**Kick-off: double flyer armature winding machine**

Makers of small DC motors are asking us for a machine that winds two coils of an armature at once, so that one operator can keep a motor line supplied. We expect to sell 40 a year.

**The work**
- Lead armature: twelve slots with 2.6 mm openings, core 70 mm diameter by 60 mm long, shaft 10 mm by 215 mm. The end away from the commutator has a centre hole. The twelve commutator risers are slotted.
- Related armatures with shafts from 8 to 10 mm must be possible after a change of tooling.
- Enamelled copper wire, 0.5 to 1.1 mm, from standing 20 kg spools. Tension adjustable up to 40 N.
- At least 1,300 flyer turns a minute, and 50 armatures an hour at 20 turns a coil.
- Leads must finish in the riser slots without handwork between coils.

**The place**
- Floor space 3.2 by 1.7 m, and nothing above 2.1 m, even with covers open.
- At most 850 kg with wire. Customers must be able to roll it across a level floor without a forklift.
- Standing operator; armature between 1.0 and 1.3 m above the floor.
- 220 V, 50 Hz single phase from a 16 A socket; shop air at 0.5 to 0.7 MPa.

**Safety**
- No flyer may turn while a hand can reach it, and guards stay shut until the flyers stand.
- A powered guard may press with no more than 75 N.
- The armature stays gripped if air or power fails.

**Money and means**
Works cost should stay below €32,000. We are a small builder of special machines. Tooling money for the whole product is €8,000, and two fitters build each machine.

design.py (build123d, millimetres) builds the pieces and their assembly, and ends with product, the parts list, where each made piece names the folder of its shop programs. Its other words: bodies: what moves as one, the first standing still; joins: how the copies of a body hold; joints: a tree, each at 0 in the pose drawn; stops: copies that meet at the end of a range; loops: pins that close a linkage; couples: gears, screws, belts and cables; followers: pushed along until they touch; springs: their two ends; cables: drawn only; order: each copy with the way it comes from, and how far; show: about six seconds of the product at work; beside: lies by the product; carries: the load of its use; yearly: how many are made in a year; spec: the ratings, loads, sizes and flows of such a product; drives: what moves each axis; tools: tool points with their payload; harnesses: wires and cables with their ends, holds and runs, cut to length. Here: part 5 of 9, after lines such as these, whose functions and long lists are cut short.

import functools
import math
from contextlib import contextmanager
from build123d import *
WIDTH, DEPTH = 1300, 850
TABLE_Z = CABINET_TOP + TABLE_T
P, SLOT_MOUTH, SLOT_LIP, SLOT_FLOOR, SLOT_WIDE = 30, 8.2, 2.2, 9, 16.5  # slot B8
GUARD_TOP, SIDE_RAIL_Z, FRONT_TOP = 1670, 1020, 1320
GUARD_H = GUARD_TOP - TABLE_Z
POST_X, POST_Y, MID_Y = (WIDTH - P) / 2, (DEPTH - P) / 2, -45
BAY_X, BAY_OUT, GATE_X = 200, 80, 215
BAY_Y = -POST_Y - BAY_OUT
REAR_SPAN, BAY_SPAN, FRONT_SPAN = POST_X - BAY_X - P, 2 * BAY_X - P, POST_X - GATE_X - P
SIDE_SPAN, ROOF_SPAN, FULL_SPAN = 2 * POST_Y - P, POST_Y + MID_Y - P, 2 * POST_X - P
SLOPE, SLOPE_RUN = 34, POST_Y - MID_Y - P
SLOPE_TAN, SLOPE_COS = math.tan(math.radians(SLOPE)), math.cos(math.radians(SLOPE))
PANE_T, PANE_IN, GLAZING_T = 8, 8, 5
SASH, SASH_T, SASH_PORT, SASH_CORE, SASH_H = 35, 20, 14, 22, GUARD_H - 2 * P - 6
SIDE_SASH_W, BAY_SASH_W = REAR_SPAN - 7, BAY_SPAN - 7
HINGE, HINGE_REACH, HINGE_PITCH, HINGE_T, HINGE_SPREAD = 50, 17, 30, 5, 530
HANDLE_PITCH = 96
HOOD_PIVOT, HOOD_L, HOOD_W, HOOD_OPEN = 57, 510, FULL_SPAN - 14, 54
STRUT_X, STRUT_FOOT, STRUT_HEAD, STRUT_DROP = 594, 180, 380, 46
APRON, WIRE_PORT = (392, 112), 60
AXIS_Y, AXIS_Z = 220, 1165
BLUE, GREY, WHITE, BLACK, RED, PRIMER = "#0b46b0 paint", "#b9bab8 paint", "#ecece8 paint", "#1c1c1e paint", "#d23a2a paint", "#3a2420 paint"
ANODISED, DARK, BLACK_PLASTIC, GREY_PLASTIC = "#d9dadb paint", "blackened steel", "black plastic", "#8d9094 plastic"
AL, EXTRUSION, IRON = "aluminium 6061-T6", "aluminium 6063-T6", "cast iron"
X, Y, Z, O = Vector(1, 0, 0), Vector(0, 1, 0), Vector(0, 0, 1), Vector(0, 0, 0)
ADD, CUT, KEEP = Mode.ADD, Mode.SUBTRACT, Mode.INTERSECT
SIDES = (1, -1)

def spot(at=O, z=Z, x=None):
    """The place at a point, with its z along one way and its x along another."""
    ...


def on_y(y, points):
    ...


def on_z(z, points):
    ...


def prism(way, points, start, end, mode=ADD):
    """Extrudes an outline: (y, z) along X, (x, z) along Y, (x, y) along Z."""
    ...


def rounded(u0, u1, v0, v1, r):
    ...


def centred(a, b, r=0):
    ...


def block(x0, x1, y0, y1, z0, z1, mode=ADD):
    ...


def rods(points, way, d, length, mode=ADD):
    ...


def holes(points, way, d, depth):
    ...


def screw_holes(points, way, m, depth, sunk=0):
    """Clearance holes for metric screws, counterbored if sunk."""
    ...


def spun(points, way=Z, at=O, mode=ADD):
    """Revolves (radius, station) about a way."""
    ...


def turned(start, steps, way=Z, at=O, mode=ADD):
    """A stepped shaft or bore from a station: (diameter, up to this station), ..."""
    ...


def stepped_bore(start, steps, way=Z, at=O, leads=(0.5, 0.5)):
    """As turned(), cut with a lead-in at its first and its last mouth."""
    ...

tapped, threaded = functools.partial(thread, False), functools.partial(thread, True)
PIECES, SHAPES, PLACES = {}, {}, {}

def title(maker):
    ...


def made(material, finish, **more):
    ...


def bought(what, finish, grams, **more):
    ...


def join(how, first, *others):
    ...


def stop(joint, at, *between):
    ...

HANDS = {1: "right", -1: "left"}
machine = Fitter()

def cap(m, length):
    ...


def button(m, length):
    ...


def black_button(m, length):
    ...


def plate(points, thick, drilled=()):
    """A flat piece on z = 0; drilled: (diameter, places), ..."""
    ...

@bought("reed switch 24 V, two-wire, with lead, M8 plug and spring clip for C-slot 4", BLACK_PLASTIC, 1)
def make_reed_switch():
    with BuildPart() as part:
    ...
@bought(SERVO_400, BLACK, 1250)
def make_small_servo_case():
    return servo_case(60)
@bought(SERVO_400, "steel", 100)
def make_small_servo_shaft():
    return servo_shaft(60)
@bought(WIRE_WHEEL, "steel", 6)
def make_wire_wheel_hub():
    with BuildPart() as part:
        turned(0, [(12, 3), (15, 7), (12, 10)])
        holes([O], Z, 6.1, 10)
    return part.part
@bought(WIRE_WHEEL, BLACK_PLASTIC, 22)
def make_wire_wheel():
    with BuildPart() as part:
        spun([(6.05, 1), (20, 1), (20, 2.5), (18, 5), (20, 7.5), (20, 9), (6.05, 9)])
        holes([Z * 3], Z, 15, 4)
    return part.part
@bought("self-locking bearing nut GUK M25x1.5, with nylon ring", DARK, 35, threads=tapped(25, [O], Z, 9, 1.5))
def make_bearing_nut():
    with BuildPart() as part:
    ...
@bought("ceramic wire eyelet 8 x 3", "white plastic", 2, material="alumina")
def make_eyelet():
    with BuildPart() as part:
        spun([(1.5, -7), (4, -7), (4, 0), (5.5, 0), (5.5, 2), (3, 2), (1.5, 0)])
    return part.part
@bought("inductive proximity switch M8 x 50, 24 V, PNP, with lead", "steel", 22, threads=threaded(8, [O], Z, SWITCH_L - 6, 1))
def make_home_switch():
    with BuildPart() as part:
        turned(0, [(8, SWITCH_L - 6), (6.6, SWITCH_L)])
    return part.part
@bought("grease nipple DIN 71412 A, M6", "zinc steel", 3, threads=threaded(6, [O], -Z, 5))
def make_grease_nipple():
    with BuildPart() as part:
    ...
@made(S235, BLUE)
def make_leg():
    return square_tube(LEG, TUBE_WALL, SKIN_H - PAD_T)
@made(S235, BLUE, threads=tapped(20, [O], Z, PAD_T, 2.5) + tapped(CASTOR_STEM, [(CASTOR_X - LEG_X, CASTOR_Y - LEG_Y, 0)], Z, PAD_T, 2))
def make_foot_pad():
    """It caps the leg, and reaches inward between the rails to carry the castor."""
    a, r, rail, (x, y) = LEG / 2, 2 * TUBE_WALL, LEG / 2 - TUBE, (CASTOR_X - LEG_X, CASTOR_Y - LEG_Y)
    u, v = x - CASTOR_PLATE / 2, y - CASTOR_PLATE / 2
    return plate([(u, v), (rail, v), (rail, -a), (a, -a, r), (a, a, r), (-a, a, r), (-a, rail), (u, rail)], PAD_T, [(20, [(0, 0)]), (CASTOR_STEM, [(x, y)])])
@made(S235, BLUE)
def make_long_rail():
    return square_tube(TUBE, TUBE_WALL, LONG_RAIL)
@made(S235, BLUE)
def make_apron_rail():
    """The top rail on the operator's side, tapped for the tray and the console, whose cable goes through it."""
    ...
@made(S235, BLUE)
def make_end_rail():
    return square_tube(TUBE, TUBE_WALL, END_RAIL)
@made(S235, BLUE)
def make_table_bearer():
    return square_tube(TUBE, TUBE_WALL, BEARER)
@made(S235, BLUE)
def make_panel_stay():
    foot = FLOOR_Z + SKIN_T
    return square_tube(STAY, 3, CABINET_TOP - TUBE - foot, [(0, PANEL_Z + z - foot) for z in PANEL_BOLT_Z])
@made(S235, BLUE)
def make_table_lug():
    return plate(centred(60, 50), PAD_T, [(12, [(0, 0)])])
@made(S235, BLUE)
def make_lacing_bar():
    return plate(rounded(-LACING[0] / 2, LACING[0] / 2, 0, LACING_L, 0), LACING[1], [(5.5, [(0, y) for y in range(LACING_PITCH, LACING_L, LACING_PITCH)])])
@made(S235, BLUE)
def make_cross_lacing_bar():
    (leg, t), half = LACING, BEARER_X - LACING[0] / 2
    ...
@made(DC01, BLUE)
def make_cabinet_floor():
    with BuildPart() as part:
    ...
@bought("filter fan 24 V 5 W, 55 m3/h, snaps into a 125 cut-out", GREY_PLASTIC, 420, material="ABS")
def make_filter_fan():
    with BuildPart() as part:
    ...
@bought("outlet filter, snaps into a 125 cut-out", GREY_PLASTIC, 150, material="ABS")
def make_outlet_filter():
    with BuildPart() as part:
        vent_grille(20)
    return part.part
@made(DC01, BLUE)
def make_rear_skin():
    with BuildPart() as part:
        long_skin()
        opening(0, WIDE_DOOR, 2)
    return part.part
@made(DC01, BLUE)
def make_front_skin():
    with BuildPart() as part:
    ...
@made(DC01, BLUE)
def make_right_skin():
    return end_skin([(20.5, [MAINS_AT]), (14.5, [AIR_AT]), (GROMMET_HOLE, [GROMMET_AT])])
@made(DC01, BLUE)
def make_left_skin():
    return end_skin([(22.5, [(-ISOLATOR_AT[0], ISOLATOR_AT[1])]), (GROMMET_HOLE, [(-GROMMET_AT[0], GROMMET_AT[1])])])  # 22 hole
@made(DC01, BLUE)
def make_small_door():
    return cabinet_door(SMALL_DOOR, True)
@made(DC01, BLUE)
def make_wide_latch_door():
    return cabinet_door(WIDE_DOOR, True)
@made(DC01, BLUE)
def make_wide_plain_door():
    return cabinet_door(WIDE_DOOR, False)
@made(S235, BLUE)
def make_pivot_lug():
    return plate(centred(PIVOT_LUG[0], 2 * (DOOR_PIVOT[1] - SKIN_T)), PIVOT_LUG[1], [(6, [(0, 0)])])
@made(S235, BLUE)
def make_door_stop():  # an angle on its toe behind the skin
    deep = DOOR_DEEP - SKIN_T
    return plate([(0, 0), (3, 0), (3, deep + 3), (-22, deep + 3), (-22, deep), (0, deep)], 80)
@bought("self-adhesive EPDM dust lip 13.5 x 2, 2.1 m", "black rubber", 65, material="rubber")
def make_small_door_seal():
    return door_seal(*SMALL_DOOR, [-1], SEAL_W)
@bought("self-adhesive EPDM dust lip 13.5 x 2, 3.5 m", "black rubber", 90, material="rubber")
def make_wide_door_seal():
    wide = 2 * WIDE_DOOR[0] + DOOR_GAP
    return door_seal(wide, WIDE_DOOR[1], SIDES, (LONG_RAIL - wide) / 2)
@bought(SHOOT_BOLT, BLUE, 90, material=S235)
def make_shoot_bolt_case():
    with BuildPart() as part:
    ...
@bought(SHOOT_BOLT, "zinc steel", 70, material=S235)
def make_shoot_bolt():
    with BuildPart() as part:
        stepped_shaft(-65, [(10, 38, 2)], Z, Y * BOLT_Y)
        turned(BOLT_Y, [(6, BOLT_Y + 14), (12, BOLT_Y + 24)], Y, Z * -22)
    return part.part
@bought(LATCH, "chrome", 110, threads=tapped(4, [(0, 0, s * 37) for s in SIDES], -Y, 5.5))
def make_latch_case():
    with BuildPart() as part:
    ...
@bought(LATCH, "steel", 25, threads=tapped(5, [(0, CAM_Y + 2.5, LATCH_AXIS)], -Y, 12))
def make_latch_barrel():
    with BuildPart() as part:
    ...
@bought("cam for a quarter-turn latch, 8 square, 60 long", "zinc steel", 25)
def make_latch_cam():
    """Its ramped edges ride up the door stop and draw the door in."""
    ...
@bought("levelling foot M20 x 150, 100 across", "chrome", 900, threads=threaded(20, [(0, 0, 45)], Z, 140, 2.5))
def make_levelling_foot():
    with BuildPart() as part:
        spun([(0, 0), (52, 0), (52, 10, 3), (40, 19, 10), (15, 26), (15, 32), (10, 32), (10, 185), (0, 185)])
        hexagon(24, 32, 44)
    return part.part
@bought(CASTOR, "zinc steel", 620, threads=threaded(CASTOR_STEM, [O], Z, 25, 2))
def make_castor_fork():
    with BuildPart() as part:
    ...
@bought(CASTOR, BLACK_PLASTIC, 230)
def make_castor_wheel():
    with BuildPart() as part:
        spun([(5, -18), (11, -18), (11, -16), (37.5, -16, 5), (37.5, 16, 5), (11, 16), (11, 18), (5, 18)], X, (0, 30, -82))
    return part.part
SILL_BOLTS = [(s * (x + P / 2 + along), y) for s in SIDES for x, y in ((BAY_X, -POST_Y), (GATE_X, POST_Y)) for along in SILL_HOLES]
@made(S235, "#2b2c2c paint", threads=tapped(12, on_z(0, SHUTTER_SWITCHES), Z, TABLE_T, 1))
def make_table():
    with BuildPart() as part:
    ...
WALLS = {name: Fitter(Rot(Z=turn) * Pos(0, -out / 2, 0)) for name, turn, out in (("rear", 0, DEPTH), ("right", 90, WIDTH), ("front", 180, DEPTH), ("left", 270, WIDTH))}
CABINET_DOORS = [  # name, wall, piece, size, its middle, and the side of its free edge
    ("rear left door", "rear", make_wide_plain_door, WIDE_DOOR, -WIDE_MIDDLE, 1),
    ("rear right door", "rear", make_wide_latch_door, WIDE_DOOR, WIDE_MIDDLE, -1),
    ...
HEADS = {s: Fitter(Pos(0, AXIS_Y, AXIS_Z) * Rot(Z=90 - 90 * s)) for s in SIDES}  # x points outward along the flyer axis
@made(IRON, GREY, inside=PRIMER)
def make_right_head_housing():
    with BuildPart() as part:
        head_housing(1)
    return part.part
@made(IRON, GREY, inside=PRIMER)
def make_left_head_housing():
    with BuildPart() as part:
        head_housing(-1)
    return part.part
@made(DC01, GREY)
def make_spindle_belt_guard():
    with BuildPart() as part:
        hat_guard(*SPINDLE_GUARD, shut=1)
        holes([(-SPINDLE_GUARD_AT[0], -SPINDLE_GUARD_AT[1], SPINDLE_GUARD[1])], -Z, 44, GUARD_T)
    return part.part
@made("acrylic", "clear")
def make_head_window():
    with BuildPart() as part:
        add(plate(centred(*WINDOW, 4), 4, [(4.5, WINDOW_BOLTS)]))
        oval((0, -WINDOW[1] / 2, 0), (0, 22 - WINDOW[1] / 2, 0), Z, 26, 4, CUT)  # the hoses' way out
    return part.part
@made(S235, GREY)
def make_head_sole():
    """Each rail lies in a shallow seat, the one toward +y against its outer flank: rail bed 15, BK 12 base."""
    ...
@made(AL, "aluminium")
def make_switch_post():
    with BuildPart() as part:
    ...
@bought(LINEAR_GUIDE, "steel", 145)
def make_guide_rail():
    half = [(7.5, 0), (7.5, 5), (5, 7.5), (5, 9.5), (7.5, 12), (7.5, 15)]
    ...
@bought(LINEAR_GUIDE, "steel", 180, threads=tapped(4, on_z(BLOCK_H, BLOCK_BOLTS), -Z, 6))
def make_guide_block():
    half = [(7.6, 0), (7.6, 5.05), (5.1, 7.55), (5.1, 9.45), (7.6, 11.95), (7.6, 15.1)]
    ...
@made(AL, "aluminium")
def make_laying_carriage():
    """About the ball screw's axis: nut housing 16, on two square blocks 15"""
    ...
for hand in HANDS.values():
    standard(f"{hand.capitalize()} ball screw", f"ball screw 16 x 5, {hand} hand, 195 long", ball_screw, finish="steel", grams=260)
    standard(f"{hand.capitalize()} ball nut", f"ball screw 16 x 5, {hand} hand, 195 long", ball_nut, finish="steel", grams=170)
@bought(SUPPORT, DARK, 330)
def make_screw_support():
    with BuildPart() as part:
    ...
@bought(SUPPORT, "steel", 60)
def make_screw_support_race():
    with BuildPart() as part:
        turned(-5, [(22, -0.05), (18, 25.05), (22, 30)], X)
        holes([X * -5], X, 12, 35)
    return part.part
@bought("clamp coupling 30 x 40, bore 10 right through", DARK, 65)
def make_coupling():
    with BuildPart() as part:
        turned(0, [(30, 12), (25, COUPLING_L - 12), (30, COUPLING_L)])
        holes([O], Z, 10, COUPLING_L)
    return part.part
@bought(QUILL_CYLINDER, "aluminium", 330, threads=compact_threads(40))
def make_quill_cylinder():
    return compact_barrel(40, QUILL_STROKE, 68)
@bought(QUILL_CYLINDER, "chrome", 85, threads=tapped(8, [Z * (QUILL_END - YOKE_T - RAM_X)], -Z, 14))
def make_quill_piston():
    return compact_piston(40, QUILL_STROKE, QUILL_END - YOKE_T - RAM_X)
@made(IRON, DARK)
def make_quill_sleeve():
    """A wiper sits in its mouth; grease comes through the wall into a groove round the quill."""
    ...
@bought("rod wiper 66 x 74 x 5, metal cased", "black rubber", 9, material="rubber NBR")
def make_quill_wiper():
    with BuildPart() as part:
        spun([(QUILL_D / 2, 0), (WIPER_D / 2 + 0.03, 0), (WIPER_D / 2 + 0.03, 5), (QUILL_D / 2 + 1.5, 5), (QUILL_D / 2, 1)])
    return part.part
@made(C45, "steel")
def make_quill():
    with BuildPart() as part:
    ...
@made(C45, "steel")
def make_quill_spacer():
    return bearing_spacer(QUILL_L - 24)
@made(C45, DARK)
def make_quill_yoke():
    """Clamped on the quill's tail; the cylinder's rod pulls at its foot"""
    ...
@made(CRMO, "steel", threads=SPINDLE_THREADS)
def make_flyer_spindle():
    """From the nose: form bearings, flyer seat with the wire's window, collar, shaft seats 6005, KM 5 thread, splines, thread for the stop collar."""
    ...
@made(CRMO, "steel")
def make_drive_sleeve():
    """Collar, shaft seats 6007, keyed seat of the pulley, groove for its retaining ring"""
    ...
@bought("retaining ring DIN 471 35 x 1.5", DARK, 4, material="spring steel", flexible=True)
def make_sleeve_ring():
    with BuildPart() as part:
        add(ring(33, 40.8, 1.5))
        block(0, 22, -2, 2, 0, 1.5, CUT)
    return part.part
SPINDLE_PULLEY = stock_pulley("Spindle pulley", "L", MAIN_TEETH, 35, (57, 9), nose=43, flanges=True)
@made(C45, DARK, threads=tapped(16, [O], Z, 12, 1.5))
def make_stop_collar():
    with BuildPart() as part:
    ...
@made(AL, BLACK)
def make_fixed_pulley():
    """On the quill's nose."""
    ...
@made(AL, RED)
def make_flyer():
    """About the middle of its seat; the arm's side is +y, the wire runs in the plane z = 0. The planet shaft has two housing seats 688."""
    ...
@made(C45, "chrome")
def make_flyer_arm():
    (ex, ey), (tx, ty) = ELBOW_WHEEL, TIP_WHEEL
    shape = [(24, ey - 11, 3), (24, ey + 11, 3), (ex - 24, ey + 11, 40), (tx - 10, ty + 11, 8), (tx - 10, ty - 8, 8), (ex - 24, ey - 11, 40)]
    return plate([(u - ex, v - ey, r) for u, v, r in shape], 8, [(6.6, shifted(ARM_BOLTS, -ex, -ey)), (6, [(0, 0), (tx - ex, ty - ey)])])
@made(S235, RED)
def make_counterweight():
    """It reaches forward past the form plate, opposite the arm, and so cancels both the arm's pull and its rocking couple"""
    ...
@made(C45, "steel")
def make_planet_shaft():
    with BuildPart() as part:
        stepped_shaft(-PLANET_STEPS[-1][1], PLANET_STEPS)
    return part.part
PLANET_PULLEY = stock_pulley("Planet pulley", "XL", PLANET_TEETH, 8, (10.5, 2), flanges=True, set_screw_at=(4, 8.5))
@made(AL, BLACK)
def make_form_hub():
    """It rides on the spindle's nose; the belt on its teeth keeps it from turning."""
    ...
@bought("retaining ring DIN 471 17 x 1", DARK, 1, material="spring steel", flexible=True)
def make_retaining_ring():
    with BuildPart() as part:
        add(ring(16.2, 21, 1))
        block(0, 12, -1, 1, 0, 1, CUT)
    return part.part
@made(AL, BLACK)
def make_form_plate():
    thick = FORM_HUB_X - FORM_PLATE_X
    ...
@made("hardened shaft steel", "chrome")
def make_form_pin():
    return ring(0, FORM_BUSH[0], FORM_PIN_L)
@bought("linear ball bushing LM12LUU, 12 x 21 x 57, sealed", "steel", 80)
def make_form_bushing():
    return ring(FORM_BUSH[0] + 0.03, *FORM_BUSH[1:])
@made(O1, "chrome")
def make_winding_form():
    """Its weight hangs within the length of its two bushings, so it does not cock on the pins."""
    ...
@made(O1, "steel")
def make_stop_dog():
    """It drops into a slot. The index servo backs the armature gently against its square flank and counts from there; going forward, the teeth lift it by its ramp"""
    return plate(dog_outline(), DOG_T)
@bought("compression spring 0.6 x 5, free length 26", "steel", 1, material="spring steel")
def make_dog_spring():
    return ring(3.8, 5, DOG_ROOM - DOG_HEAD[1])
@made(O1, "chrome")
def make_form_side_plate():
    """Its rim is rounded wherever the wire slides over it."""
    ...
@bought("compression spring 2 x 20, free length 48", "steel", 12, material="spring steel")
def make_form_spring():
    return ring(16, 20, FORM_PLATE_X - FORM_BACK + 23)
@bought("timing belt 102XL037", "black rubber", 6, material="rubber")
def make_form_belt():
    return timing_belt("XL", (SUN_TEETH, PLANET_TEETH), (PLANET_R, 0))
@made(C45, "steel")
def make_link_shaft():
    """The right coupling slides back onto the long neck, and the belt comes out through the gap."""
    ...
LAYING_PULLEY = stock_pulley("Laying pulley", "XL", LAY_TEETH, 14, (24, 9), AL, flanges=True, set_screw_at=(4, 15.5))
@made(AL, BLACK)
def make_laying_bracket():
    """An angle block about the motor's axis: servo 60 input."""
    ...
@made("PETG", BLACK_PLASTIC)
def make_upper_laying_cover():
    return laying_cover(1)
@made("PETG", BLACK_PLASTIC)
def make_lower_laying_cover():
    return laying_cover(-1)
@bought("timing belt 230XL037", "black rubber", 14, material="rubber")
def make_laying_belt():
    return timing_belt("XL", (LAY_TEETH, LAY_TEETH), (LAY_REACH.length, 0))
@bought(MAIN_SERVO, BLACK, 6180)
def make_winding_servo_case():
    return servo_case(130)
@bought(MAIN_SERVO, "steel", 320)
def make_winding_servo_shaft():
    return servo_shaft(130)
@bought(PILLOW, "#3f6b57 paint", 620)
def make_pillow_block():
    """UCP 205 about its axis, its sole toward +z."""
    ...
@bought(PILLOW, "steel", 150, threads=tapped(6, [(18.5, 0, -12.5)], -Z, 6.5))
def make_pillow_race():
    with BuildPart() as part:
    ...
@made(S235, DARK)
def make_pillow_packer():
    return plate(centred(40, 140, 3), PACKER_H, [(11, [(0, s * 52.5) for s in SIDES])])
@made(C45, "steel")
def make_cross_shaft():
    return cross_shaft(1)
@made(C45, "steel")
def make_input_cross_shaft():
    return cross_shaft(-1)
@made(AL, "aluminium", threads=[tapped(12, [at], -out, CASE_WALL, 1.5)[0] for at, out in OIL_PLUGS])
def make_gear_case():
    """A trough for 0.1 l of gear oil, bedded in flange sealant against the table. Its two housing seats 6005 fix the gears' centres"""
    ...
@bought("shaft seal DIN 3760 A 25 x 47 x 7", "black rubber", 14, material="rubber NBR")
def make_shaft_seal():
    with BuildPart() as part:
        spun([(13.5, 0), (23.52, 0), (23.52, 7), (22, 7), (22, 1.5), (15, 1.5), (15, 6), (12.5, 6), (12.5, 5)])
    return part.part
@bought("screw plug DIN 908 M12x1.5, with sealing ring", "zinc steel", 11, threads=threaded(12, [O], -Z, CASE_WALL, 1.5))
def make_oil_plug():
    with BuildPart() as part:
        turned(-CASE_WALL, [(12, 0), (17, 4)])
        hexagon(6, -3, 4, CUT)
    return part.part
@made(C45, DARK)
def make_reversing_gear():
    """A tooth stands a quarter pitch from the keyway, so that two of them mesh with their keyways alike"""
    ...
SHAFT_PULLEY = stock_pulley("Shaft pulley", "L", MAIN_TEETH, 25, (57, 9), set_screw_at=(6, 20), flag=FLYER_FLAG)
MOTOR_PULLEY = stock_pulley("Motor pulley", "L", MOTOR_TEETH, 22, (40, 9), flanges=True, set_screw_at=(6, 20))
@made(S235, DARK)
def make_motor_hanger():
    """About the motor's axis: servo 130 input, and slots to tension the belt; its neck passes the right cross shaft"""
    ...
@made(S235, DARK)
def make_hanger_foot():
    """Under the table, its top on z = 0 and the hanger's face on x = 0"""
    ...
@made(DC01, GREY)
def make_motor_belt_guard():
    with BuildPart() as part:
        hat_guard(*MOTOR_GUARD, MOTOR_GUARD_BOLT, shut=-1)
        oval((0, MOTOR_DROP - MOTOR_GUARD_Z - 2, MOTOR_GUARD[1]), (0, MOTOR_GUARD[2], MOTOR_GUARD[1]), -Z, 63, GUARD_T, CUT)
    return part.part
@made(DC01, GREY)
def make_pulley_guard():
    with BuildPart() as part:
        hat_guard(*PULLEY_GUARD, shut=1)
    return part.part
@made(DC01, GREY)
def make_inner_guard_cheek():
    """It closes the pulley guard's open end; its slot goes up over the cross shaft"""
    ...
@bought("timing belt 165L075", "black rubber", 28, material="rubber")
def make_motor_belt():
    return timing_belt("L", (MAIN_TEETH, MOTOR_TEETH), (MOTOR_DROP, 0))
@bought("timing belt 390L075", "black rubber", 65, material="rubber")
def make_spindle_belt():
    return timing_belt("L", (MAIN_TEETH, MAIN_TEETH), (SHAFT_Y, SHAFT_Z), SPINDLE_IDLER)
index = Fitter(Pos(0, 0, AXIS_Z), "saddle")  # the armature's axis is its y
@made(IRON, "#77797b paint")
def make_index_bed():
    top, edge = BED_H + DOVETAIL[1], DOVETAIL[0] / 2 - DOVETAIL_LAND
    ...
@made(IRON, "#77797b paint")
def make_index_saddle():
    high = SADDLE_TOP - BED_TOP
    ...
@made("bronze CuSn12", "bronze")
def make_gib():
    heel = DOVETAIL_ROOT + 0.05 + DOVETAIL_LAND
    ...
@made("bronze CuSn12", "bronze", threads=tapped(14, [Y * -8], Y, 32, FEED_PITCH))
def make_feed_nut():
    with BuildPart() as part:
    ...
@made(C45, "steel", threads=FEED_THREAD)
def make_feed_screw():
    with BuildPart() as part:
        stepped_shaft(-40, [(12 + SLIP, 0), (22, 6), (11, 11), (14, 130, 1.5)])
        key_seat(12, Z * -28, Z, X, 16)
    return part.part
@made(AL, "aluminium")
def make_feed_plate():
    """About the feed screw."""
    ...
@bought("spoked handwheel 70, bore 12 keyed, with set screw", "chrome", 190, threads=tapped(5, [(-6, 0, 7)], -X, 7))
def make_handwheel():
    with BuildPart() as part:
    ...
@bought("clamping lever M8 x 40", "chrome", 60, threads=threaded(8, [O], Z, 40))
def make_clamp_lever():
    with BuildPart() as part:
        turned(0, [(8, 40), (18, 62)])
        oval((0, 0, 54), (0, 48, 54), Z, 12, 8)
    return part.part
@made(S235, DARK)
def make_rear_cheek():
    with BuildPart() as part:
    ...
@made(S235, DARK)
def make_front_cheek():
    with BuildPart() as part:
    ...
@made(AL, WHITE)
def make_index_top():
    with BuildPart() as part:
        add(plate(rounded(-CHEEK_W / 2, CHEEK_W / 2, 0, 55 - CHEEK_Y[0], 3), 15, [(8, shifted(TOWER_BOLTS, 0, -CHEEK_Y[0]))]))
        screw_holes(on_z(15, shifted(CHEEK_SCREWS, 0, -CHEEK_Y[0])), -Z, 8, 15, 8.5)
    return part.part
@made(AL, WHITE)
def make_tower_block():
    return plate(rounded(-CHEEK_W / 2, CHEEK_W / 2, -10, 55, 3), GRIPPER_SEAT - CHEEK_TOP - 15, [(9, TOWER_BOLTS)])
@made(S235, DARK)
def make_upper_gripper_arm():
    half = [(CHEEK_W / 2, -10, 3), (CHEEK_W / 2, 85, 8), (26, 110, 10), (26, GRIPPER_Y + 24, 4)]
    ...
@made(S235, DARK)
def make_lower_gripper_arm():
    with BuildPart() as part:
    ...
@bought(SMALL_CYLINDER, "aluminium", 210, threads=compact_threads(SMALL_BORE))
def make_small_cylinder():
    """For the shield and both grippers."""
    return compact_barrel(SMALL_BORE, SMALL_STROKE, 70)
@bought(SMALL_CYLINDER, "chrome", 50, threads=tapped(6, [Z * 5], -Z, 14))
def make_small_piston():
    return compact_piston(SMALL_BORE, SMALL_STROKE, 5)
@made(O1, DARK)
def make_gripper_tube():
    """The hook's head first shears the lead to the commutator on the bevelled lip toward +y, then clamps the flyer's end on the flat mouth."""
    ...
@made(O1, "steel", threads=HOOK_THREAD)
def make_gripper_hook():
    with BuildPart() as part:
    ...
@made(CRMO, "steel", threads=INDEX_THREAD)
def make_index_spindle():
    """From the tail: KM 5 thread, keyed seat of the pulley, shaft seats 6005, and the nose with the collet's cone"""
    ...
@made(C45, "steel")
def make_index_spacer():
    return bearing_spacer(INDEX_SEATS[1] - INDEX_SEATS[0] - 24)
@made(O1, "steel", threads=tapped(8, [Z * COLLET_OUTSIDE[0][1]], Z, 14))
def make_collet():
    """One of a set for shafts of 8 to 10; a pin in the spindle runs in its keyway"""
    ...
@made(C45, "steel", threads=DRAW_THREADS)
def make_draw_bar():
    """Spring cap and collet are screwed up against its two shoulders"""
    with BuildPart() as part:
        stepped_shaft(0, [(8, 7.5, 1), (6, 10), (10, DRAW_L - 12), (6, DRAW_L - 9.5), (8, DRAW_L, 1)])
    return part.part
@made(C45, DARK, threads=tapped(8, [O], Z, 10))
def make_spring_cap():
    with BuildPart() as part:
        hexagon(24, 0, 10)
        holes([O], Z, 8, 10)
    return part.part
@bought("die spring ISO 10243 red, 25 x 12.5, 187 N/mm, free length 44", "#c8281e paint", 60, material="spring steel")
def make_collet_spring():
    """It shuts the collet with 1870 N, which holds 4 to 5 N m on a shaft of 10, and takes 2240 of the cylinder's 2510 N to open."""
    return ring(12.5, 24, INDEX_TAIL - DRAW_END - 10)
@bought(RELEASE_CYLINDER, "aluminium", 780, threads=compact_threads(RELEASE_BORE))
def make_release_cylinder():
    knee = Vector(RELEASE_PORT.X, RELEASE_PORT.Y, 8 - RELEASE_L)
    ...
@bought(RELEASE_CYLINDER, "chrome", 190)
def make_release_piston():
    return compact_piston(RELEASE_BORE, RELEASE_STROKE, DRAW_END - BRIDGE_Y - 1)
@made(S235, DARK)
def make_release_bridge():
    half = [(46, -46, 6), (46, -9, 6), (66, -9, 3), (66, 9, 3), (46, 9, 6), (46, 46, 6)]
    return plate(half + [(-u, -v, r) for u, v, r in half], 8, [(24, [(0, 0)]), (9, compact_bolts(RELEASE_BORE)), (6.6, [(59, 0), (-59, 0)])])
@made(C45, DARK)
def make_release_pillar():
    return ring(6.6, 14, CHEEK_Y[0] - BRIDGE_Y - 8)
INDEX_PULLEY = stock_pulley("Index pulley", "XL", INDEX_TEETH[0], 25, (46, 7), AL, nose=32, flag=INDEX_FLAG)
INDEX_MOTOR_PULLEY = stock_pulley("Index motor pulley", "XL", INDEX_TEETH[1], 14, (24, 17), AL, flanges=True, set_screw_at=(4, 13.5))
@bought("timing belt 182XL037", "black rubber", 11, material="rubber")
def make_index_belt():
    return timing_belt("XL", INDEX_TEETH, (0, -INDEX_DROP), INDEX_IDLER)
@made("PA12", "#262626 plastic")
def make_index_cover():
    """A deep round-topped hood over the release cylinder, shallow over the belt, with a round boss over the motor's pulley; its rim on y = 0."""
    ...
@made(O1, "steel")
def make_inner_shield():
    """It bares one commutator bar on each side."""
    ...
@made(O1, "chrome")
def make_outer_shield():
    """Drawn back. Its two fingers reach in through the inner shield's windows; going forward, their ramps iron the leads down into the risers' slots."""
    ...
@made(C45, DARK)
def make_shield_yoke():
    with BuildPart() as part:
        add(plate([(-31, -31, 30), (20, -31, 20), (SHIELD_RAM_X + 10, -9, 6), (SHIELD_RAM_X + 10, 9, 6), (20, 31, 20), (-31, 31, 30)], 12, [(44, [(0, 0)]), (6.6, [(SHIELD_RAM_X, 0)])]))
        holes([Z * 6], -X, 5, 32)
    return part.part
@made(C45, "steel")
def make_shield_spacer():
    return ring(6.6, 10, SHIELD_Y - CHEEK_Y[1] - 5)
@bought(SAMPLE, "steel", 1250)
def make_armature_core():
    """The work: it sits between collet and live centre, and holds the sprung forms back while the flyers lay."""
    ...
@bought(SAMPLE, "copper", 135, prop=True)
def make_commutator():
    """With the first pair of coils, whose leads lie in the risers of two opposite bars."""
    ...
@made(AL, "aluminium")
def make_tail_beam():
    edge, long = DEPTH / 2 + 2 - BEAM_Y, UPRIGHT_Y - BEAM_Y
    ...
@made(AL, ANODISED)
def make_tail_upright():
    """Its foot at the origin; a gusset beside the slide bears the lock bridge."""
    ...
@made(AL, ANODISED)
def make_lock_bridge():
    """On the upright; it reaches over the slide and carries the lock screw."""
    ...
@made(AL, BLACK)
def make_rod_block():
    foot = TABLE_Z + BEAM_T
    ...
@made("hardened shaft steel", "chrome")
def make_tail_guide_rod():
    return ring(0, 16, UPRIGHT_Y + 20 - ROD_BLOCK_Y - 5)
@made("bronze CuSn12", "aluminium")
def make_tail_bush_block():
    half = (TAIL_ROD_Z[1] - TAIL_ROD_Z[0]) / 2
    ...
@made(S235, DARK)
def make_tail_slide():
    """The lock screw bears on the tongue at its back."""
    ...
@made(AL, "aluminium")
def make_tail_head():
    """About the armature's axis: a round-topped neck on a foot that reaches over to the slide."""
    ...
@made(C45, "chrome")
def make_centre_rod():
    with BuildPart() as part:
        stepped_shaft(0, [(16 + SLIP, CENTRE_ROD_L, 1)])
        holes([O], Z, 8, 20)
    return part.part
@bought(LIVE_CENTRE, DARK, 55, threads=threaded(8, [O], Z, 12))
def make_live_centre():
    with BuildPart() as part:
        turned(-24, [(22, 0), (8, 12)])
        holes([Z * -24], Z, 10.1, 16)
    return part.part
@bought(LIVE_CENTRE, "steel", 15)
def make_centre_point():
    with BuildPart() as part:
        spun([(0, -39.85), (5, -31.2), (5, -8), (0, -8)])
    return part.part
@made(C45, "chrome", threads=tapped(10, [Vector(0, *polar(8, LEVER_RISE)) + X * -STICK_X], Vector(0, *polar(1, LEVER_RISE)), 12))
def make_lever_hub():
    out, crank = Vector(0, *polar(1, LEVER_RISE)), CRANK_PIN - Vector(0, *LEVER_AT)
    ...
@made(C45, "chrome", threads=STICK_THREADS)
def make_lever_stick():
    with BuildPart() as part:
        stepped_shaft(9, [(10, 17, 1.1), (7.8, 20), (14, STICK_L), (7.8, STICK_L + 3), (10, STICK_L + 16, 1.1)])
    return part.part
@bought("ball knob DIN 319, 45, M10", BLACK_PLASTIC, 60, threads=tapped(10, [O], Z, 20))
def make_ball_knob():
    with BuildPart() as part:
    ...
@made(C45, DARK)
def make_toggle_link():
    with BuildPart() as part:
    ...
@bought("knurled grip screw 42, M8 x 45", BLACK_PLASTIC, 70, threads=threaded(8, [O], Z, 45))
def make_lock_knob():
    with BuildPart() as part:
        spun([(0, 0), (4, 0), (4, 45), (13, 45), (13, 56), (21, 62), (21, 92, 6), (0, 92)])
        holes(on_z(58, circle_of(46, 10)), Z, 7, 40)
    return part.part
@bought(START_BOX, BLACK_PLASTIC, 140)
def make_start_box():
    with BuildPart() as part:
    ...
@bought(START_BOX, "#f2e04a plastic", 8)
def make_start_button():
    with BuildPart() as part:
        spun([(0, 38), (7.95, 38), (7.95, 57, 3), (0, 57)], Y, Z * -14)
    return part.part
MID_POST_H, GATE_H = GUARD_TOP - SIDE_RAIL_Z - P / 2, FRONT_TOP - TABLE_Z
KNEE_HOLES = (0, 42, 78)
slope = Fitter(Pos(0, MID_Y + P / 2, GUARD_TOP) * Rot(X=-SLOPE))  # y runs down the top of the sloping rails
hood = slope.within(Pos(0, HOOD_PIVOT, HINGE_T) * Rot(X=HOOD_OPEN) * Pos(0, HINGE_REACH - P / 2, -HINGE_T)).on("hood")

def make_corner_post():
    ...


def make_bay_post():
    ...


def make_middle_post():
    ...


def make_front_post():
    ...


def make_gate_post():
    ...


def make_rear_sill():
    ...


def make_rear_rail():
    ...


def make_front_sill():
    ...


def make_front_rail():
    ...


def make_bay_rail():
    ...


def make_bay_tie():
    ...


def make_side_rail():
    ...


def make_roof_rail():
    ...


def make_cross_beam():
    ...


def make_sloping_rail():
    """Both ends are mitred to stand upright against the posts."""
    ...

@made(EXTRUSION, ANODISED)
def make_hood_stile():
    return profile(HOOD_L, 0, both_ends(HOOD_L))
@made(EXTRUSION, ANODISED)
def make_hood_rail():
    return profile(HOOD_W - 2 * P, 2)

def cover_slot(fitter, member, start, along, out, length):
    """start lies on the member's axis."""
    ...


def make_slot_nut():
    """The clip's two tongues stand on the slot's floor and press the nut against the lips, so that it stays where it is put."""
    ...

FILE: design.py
def profile_under(point):
    """The copy of the profile in whose slot's mouth a point lies."""
    seen = {f"{name}-{n}": (place.inverse() * Pos(point)).position for name, entry in PIECES.items() if entry.get("material") == EXTRUSION for n, place in enumerate(PLACES[name], 1)}
    return min((p.Z, copy) for copy, p in seen.items() if p.Z > 0 and abs(math.hypot(p.X, p.Y) - P / 2) < 0.01)[1]


def slot_nuts(fitter, points, out, along):
    """Each goes in through the slot's mouth and is turned a quarter."""
    for p in points:
        nut = fitter.put(make_slot_nut, spot(p, out, along), out, SLOT_FLOOR + 1, turn={"at": fitter.point(p), "axis": fitter.way(out), "angle": 90})
        join("clamp", nut, profile_under(Vector(fitter.point(p))))


def onto_slot(fitter, piece, at, points, out, along, grip, screw=button, travel=30):
    """Screws a piece to a profile's slot; the points lie on the profile's face."""
    slot_nuts(fitter, points, out, along)
    name = fitter.put(piece, at, out, travel)
    fitter.screws(screw(5, next(n for n in (10, 12, 16, 20, 25, 30) if n >= grip + 6)), [Vector(p) + out * grip for p in points], -out)
    return name


@bought("end cap for 30 x 30 profile", BLACK_PLASTIC, 4, material="PA6")
def make_end_cap():
    with BuildPart() as part:
        prism(Z, centred(P, P, 2), 0, 3)
        rods([O], -Z, 6.84, 9)
    return part.part


@bought("grey end cap for 30 x 30 profile", "#c9ccd0 plastic", 4, material="PA6")
def make_grey_end_cap():
    return make_end_cap()


def fit_rail(fitter, piece, start, along, length, way, travel, x=None):
    """A rail with a button screw in each end, whose heads slide along the slots of the members that it joins."""
    name = f"{title(piece).lower()} {len(PLACES[title(piece)]) + 1}"
    with fitter.aside(name, way, travel):
        rail = fitter.put(piece, spot(start, along, x))
        end_screws(fitter, start, along, length)
    return rail


def end_screws(fitter, start, along, length=None):
    fitter.screws(button(8, 20), [Vector(start) - along * SLOT_LIP], along)
    if length:
        fitter.screws(button(8, 20), [Vector(start) + along * (length + SLOT_LIP)], -along)


def pane(wide, high):
    """For an opening of that size: it stands in the slots all round, its corners clipped to clear the screws."""
    with BuildPart() as part:
        block(-PANE_IN, wide + PANE_IN, -PANE_IN, high + PANE_IN, -PANE_T / 2, PANE_T / 2)
        chamfer(part.edges().filter_by(Axis.Z), PANE_IN)
    return part.part


@made("PC", "clear")
def make_side_pane():
    return pane(ROOF_SPAN, MID_POST_H - P)


@made("PC", "clear")
def make_sloped_pane():
    with BuildPart() as part:
        add(pane(SLOPE_RUN, MID_POST_H))
        top = MID_POST_H - (P - SLOT_FLOOR) / SLOPE_COS - (SLOT_FLOOR - PANE_IN)
        prism(Z, [(-P, top + P * SLOPE_TAN), (SLOPE_RUN + P, top - (SLOPE_RUN + P) * SLOPE_TAN), (SLOPE_RUN + P, MID_POST_H + P), (-P, MID_POST_H + P)], -PANE_T, PANE_T, CUT)
        holes([(AXIS_Y - MID_Y - P / 2, AXIS_Z - SIDE_RAIL_Z - P / 2, -PANE_T)], Z, WIRE_PORT, 2 * PANE_T)
    return part.part


@made("PC", "clear")
def make_wire_port():
    """A cup in the sloped pane: the spindle's end backs into it, and only the wire gets through"""
    with BuildPart() as part:
        turned(-PANE_T, [(WIRE_PORT - 0.1, 0), (WIRE_PORT + 6, 9)])
        stepped_bore(-PANE_T, [(48, 5), (8, 9)], leads=(0.5, 1))
    return part.part


@made("PC", "clear")
def make_lower_side_pane():
    """It stands on the table, in the slots of two posts and the side rail"""
    with BuildPart() as part:
        add(pane(SIDE_SPAN, SIDE_RAIL_Z - P / 2 - TABLE_Z))
        block(-P, SIDE_SPAN + P, -P, 0, -PANE_T, PANE_T, CUT)
    return part.part


@made("PC", "clear")
def make_front_pane():
    return pane(FRONT_SPAN, GATE_H - 2 * P)


@made("PC", "clear")
def make_bay_pane():
    return pane(BAY_OUT - P, GUARD_H - 2 * P)


ROOF_BOLTS = [(0, BAY_Y), (0, MID_Y)] + [(s * 500, y) for s in SIDES for y in (-POST_Y, MID_Y)]
BAY_FLOOR_BOLTS = (-120, 120)


@made("PC", "clear")
def make_roof():
    edge, notch = 10, P / 2 + 1
    half = [(BAY_X - notch, BAY_Y - edge), (BAY_X - notch, -POST_Y + notch), (BAY_X + notch, -POST_Y + notch), (BAY_X + notch, -POST_Y - edge), (POST_X - notch, -POST_Y - edge),
            (POST_X - notch, -POST_Y + notch), (POST_X + edge, -POST_Y + notch), (POST_X + edge, MID_Y - notch), (POST_X - notch, MID_Y - notch), (POST_X - notch, MID_Y + edge)]
    return plate([(u, v, 4) for u, v in half + [(-u, v) for u, v in reversed(half)]], GLAZING_T, [(6, ROOF_BOLTS)])


@made("aluminium 5052-H32", "#55575a paint")
def make_bay_floor():
    return plate(rounded(-BAY_X - 12, BAY_X + 12, -12, BAY_OUT - P / 2 - 1, 2), 3, [(5.5, [(x, 0) for x in BAY_FLOOR_BOLTS])])


@made("aluminium 5052-H32", ANODISED)
def make_knee_plate():
    return plate(rounded(-9, KNEE_HOLES[-1] + 9, -9, 9, 8), 3, [(5.5, [(x, 0) for x in KNEE_HOLES])])


def build_guard_frame():
    m, low, high = machine, TABLE_Z + P / 2, GUARD_TOP - P / 2
    members = {}
    for s in SIDES:
        out = X * s
        for piece, x, y, span, face in ((make_rear_sill, BAY_X, -POST_Y, REAR_SPAN, -Y), (make_front_sill, GATE_X, POST_Y, FRONT_SPAN, Y)):
            start = (s * (x + P / 2), y, low)
            cover_slot(m, fit_rail(m, piece, start, out, span, Z, 60, Z), start, out, face, span)
    m.screws(button(6, 30), on_z(TABLE_Z + P - 12.5, SILL_BOLTS), -Z)
    for s in SIDES:
        out, x = X * s, s * POST_X
        for key, piece, at in (("corner", make_corner_post, (x, -POST_Y)), ("front", make_front_post, (x, POST_Y)), ("gate", make_gate_post, (s * GATE_X, POST_Y)),
                               ("inner", make_bay_post, (s * BAY_X, -POST_Y))):
            members[key, s] = m.put(piece, (*at, TABLE_Z), Z)
        m.put(make_lower_side_pane, spot((x, P / 2 - POST_Y, TABLE_Z), X, Y), Z, GUARD_H + P)
        start = (x, P / 2 - POST_Y, SIDE_RAIL_Z)
        with m.aside(f"{HANDS[s]} side rail and post", Z, GUARD_H):
            m.put(make_side_rail, spot(start, Y))
            with m.aside(f"{HANDS[s]} middle post", -Y, ROOF_SPAN + 2 * P):
                m.put(make_middle_post, foot := (x, MID_Y, SIDE_RAIL_Z + P / 2))
                end_screws(m, foot, Z)
            end_screws(m, start, Y, SIDE_SPAN)
        m.put(make_side_pane, spot((x, P / 2 - POST_Y, SIDE_RAIL_Z + P / 2), X, Y), Z, GUARD_H)
        sloped = m.put(make_sloped_pane, spot((x, MID_Y + P / 2, SIDE_RAIL_Z + P / 2), X, Y), Z, GUARD_H)
        join("glue", m.put(make_wire_port, spot((x + s * PANE_T / 2, AXIS_Y, AXIS_Z), out), out), sloped)
        m.put(make_front_pane, spot((s * (GATE_X + P / 2), POST_Y, TABLE_Z + P), Y * -s, out), Z, GUARD_H)
        for piece, start, along, span, face in ((make_roof_rail, (x, P / 2 - POST_Y, high), Y, ROOF_SPAN, out), (make_rear_rail, (s * (BAY_X + P / 2), -POST_Y, high), out, REAR_SPAN, -Y),
                                                (make_front_rail, (s * (GATE_X + P / 2), POST_Y, FRONT_TOP - P / 2), out, FRONT_SPAN, Y)):
            cover_slot(m, fit_rail(m, piece, start, along, span, Z, 100), start, along, face, span)
        fit_rail(m, make_bay_tie, (s * BAY_X, BAY_Y + P / 2, low), Y, BAY_OUT - P, Z, GUARD_H + P)
        members["bay", s] = m.put(make_bay_post, (s * BAY_X, BAY_Y, TABLE_Z), Z)
        m.put(make_bay_pane, spot((s * BAY_X, BAY_Y + P / 2, TABLE_Z + P), X, Y), Z, GUARD_H)
        fit_rail(m, make_bay_tie, (s * BAY_X, BAY_Y + P / 2, high), Y, BAY_OUT - P, Z, 60)
    for z in (low, high):
        start = (-BAY_SPAN / 2, BAY_Y, z)
        cover_slot(m, fit_rail(m, make_bay_rail, start, X, BAY_SPAN, Z, GUARD_TOP + P - z), start, X, -Y, BAY_SPAN)
    fit_rail(m, make_bay_rail, (-BAY_SPAN / 2, -POST_Y, high), X, BAY_SPAN, Z, 60)
    fit_rail(m, make_cross_beam, (-FULL_SPAN / 2, MID_Y, high), X, FULL_SPAN, Z, 60)
    with m.aside("slopes", Z, 100):
        slope.put(make_cross_beam, spot(start := (-FULL_SPAN / 2, HOOD_PIVOT - HINGE_REACH, -P / 2), X))
        end_screws(slope, start, X, FULL_SPAN)
        for s in SIDES:
            rail = slope.put(make_sloping_rail, spot(start := (s * POST_X, 0, -P / 2), Y), Y, 70)
            cover_slot(slope, rail, start, Y, Z, HOOD_L)
    for s in SIDES:
        out, down = X * s, Vector(slope.way(Y))
        for y, way in ((MID_Y, down), (POST_Y, -down)):
            first = Vector(s * WIDTH / 2, y, GUARD_TOP - P / 2 / SLOPE_COS - (y - MID_Y - P / 2) * SLOPE_TAN)
            points = [first + way * along for along in KNEE_HOLES]
            slot_nuts(m, points[:1], out, Z)
            slot_nuts(m, points[1:], out, down)
            m.put(make_knee_plate, spot(first, out, way), out)
            m.screws(button(5, 10), [p + out * 3 for p in points], -out)
        cover_slot(m, members["corner", s], (s * POST_X, -POST_Y, TABLE_Z), Z, out, GUARD_H)
        cover_slot(m, members["front", s], (s * POST_X, POST_Y, TABLE_Z), Z, Y, HINGE_SPREAD - HINGE)
        for face in (Y, -out):
            cover_slot(m, members["gate", s], (s * GATE_X, POST_Y, TABLE_Z), Z, face, GATE_H)
        for key, at in (("corner", (s * POST_X, -POST_Y, GUARD_TOP)), ("inner", (s * BAY_X, -POST_Y, GUARD_TOP)), ("bay", (s * BAY_X, BAY_Y, GUARD_TOP)), ("gate", (s * GATE_X, POST_Y, FRONT_TOP))):
            join("press", m.put(make_end_cap, at, Z, 20), members[key, s])
    cover_slot(m, members["bay", -1], (-BAY_X, BAY_Y, TABLE_Z), Z, -Y, GUARD_H)
    short = (GUARD_H - HINGE_SPREAD - HINGE) / 2
    for key, x, y in ((("corner", 1), POST_X, -POST_Y), (("corner", -1), -POST_X, -POST_Y), (("bay", 1), BAY_X, BAY_Y)):  # in three lengths, between the hinges
        for z, length in ((0, short), (short + HINGE, HINGE_SPREAD - HINGE), (GUARD_H - short, short)):
            cover_slot(m, members[key], (x, y, TABLE_Z + z), Z, -Y, length)
    onto_slot(m, make_bay_floor, (0, BAY_Y, TABLE_Z - 3), [(x, BAY_Y, TABLE_Z) for x in BAY_FLOOR_BOLTS], -Z, X, 3)


def fit_roof():
    onto_slot(machine, make_roof, (0, 0, GUARD_TOP), on_z(GUARD_TOP, ROOF_BOLTS), Z, X, GLAZING_T)


# ---- hinges, handles and glazed doors
BUTT_HINGE, NARROW_HINGE, NARROW_HINGE_L = "die-cast hinge 50 x 50 for 30 x 30 profile", "die-cast hinge 50 x 30 for 30 x 30 profile", 30


def hinge_leaf(side, long, bolts):
    """On z = 0; the pin lies along y, a leaf's thickness up. The leaf toward -x has the pin and the outer knuckles."""
    inner = round(long / 4)
    with BuildPart() as part:
        prism(Z, rounded(side * (HINGE_T + 0.3), side * HINGE / 2, -long / 2, long / 2, 2), 0, HINGE_T)
        for y0, y1 in [(0.1 - inner, inner - 0.1)] if side > 0 else [(-long / 2, -inner), (inner, long / 2)]:
            rods([(0, y0, HINGE_T)], Y, 2 * HINGE_T - 0.4, y1 - y0)
            block(0, side * (HINGE_T + 3), y0, y1, 1, HINGE_T)
        rods([(0, -inner, HINGE_T)], Y, *((5.1, 2 * inner, CUT) if side > 0 else (5, 2 * inner)))
        screw_holes([(side * HINGE_REACH, y, 0) for y in bolts], Z, 5, HINGE_T)
    return part.part


@bought(BUTT_HINGE, BLACK, 45)
def make_hinge_fixed_leaf():
    return hinge_leaf(-1, HINGE, [s * HINGE_PITCH / 2 for s in SIDES])


@bought(BUTT_HINGE, BLACK, 40)
def make_hinge_moving_leaf():
    return hinge_leaf(1, HINGE, [s * HINGE_PITCH / 2 for s in SIDES])


@bought(NARROW_HINGE, BLACK, 27)
def make_hood_hinge_fixed_leaf():
    return hinge_leaf(-1, NARROW_HINGE_L, [0])


@bought(NARROW_HINGE, BLACK, 24)
def make_hood_hinge_moving_leaf():
    return hinge_leaf(1, NARROW_HINGE_L, [0])


BAR_HANDLE = "bar handle on two posts, 96 between screws"


@bought(BAR_HANDLE, "aluminium", 25)
def make_door_handle():
    with BuildPart() as part:
        rods([(-HANDLE_PITCH / 2, 0, 24)], X, 10, HANDLE_PITCH)
    return part.part

@bought(BAR_HANDLE, BLACK_PLASTIC, 6, threads=tapped(5, [O], Z, 14))
def make_handle_post():
    with BuildPart() as part:
        spun([(0, 0), (7.5, 0), (7.5, 32, 3), (0, 32)])
        holes([(0, 0, 24)], -X, 10, 8)
        holes([O], Z, 5, 14)
    return part.part


@bought("bridge handle, 96 between screws", ANODISED, 50)
def make_hood_handle():
    a = HANDLE_PITCH / 2
    with BuildPart() as part:
        prism(Y, [(-a - 10, 0), (-a - 3, 38, 14), (a + 3, 38, 14), (a + 10, 0), (a - 9, 0), (a - 11, 28, 7), (11 - a, 28, 7), (9 - a, 0)], -9, 9)
        screw_holes([(s * a, 0, 38) for s in SIDES], -Z, 5, 38, 33)
    return part.part


def sash_bar(length):
    """Door profile along z, mitred at both ends: its outer edge on x = 0, its face on y = 0."""
    with BuildSketch(Plane.XY.offset(-length / 2), mode=Mode.PRIVATE) as sketch:
        RectangleRounded(SASH, SASH_T, 1, align=Align.MIN)
        with Locations((4.5, SASH_T / 2)):
            RectangleRounded(5, SASH_T - 4, 1, mode=CUT)
        with Locations((SASH_CORE, SASH_T / 2)), GridLocations(0, 12.5, 1, 2):
            RectangleRounded(7, 3.5, 1, mode=CUT)
        with Locations((SASH, SASH_T / 2)):
            Rectangle(2 * PANE_IN, GLAZING_T + 0.2, mode=CUT)
        with Locations((SASH_CORE, SASH_T / 2)):
            Circle(2.1, mode=CUT)
    extrude(sketch.sketch, length)
    for s in SIDES:
        prism(Y, [(0, s * length / 2), (SASH, s * length / 2), (SASH, s * (length / 2 - SASH))], 0, SASH_T, CUT)


def sash_stile(d, drilled):
    with BuildPart() as part:
        sash_bar(SASH_H)
        screw_holes([(0, SASH_T / 2, s * (SASH_H / 2 - SASH_CORE)) for s in SIDES], X, 5, 26, 8)
        holes(on_y(0, [(SASH_PORT, z) for z in drilled]), Y, d, SASH_T)
    return part.part


def sash_rail(length):
    with BuildPart() as part:
        sash_bar(length)
        for s in SIDES:
            holes([(SASH_CORE, SASH_T / 2, s * length / 2)], Z * -s, 5, 42)
        holes([(SASH_PORT, SASH_T, s * 15) for s in SIDES], -Y, 4, 14)
    return part.part


HINGE_BOLT_Z = [s * HINGE_SPREAD / 2 + t * HINGE_PITCH / 2 for s in SIDES for t in SIDES]


@made(EXTRUSION, ANODISED)
def make_hinge_stile():
    return sash_stile(5, HINGE_BOLT_Z)


@made(EXTRUSION, ANODISED)
def make_handle_stile():
    return sash_stile(5.5, [s * HANDLE_PITCH / 2 for s in SIDES])


@made(EXTRUSION, ANODISED)
def make_side_door_rail():
    return sash_rail(SIDE_SASH_W)


@made(EXTRUSION, ANODISED)
def make_bay_door_rail():
    return sash_rail(BAY_SASH_W)


def glazing(wide):
    less = 2 * (SASH - PANE_IN) + 0.6
    return plate(centred(wide - less, SASH_H - less), GLAZING_T)


@made("PC", "clear")
def make_side_door_pane():
    return glazing(SIDE_SASH_W)


@made("PC", "clear")
def make_bay_door_pane():
    return glazing(BAY_SASH_W)


@bought("guard locking switch with holding electromagnet, 24 V 4 W, two coded contacts", GREY_PLASTIC, 130)
def make_interlock_switch():
    with BuildPart() as part:
        prism(Y, rounded(-24, 24, -42, 10, 3), 0, 13)
        screw_holes([(s * 15, 13, 0) for s in SIDES], -Y, 5, 13)
    return part.part


@bought("armature plate with coded magnet for the guard locking switch", GREY_PLASTIC, 45)
def make_interlock_magnet():
    with BuildPart() as part:
        prism(Y, centred(48, 20, 3), 0, P - SASH_T)
        screw_holes([(s * 15, P - SASH_T, 0) for s in SIDES], -Y, 4, 10, 5)
    return part.part


def hang_guard_doors():
    middle = TABLE_Z + GUARD_H / 2
    for name, post, y, s, wide, rail, glass in (("left guard door", -POST_X, -POST_Y, 1, SIDE_SASH_W, make_side_door_rail, make_side_door_pane),
                                                ("bay door", BAY_X, BAY_Y, -1, BAY_SASH_W, make_bay_door_rail, make_bay_door_pane),
                                                ("right guard door", POST_X, -POST_Y, -1, SIDE_SASH_W, make_side_door_rail, make_side_door_pane)):
        frame = machine.within(Pos(post + s * (2 * HINGE_REACH - SASH_PORT), y - P / 2, middle))  # at the door's hinged edge; it reaches toward s
        door, across, pin = frame.on(name), X * s, s * (SASH_PORT - HINGE_REACH)
        slot_nuts(frame, [(pin - s * HINGE_REACH, 0, z) for z in HINGE_BOLT_Z], -Y, Z)
        catch = Vector(s * wide / 2, P, (GUARD_H - P) / 2)
        switch = onto_slot(frame, make_interlock_switch, catch, [catch + X * 15 * t for t in SIDES], Y, X, 13, travel=15)
        with frame.aside(name, -Y):
            door.put(make_hinge_stile, spot(O, Z * s, across))
            door.put(glass, spot((s * wide / 2, (SASH_T - GLAZING_T) / 2, 0), Y), across)
            for t in SIDES:
                door.put(rail, spot((s * wide / 2, 0, t * SASH_H / 2), X * t, Z * -t), Z * t)
            door.put(make_handle_stile, spot(across * wide, Z * -s, -across), across)
            for x, way in ((8, across), (wide - 8, -across)):
                door.screws(cap(5, 30), [(s * x, SASH_T / 2, t * (SASH_H / 2 - SASH_CORE)) for t in SIDES], way)
            grip = across * (wide - SASH_PORT)
            door.step([door.place(make_door_handle, spot(grip, -Y, Z)), *[door.place(make_handle_post, spot(grip + Z * t * HANDLE_PITCH / 2, -Y, Z * t)) for t in SIDES]], -Y)
            door.screws(button(5, 30), [grip + Vector(0, SASH_T, t * HANDLE_PITCH / 2) for t in SIDES], -Y)
            magnet = door.put(make_interlock_magnet, at := Vector(s * wide / 2, SASH_T, SASH_H / 2 - SASH_PORT), Y)
            door.screws(cap(4, 12), [at + Vector(15 * t, 5, 0) for t in SIDES], -Y)
        for t in SIDES:
            frame.unit(make_hinge_fixed_leaf, make_hinge_moving_leaf, spot((pin, 0, t * HINGE_SPREAD / 2), -Y, across), -Y, 30, name)
        for fitter, x in ((frame, pin - s * HINGE_REACH), (door, pin + s * HINGE_REACH)):
            fitter.screws(black_button(5, 12), [(x, -HINGE_T, z) for z in HINGE_BOLT_Z], Y)
        frame.joint(name, "hinge", name, (pin, -HINGE_T, HINGE_SPREAD / 2), Z * -s, (0, 155), holds_by=[magnet, switch])
        stop(name, 0, magnet, switch)


# ---- hood
GAS_STRUT = "gas strut 18/8, 150 N, 110 stroke, with eyes"
STRUT_LOW, STRUT_HIGH = Vector(slope.point((0, STRUT_FOOT, -STRUT_DROP))), Vector(hood.point((0, STRUT_HEAD, -STRUT_DROP)))
STRUT_L, STRUT_TUBE, STRUT_STROKE = (STRUT_HIGH - STRUT_LOW).length, 195, 110


@bought(GAS_STRUT, BLACK, 130)
def make_strut_tube():
    with BuildPart() as part:
        rods([X * -4], X, 16, 8)
        turned(5, [(7, 16), (18, STRUT_TUBE)])
        turned(STRUT_TUBE - STRUT_STROKE - 20, [(15, STRUT_TUBE - 10), (8.1, STRUT_TUBE)], mode=CUT)
        holes([X * -4], X, 8.05, 8)
    return part.part


@bought(GAS_STRUT, DARK, 75)
def make_strut_rod():
    with BuildPart() as part:
        rods([X * -4], X, 16, 8)
        turned(5, [(7, 16), (8, STRUT_L - STRUT_TUBE + 10), (14.9, STRUT_L - STRUT_TUBE + 20)])
        holes([X * -4], X, 8.05, 8)
    return part.part


@made(AL, BLACK)
def make_strut_foot():
    """On the sloping rail's inner side, inside the pane; its boss carries the strut's lower eye."""
    with BuildPart() as part:
        prism(Z, [(-28, -11, 4), (28, -11, 4), (28, 11, 4), (11, STRUT_DROP - P / 2 + 11, 6), (-11, STRUT_DROP - P / 2 + 11, 6), (-28, 11, 4)], 0, 3)
        rods([(0, STRUT_DROP - P / 2, 0)], Z, 16, POST_X - P / 2 - STRUT_X - 4.1)
        holes([(0, STRUT_DROP - P / 2, 0)], Z, 6, 30)
        screw_holes([(s * 18, 0, 0) for s in SIDES], Z, 5, 3)
    return part.part


@made(AL, BLACK)
def make_strut_lug():
    """Under the hood's stile."""
    face = STRUT_X + 4.1 - (HOOD_W - P) / 2
    with BuildPart() as part:
        half = [(30, 0), (30, 3), (12, 3, 5.5), (9, STRUT_DROP - P + 9, 6)]
        block(-13, face, -30, 30, 0, 3)
        prism(X, half + [(-p[0], *p[1:]) for p in reversed(half)], face, 13)
        holes([(face, 0, STRUT_DROP - P)], X, 6, 20)
        screw_holes([(0, s * 22, 0) for s in SIDES], Z, 5, 3)
    return part.part


@made("acetal (POM)", BLACK_PLASTIC)
def make_hood_rest():
    high = GUARD_TOP - P / SLOPE_COS - (SLOPE_RUN + P / 2) * SLOPE_TAN - FRONT_TOP
    with BuildPart() as part:
        prism(X, [(-9, 0), (9, 0), (9, high - 9 * SLOPE_TAN), (-9, high + 9 * SLOPE_TAN)], -15, 15)
        screw_holes([Z * 20], -Z, 5, 20)
        holes([Z * 3], Z, 10, 20)
    return part.part
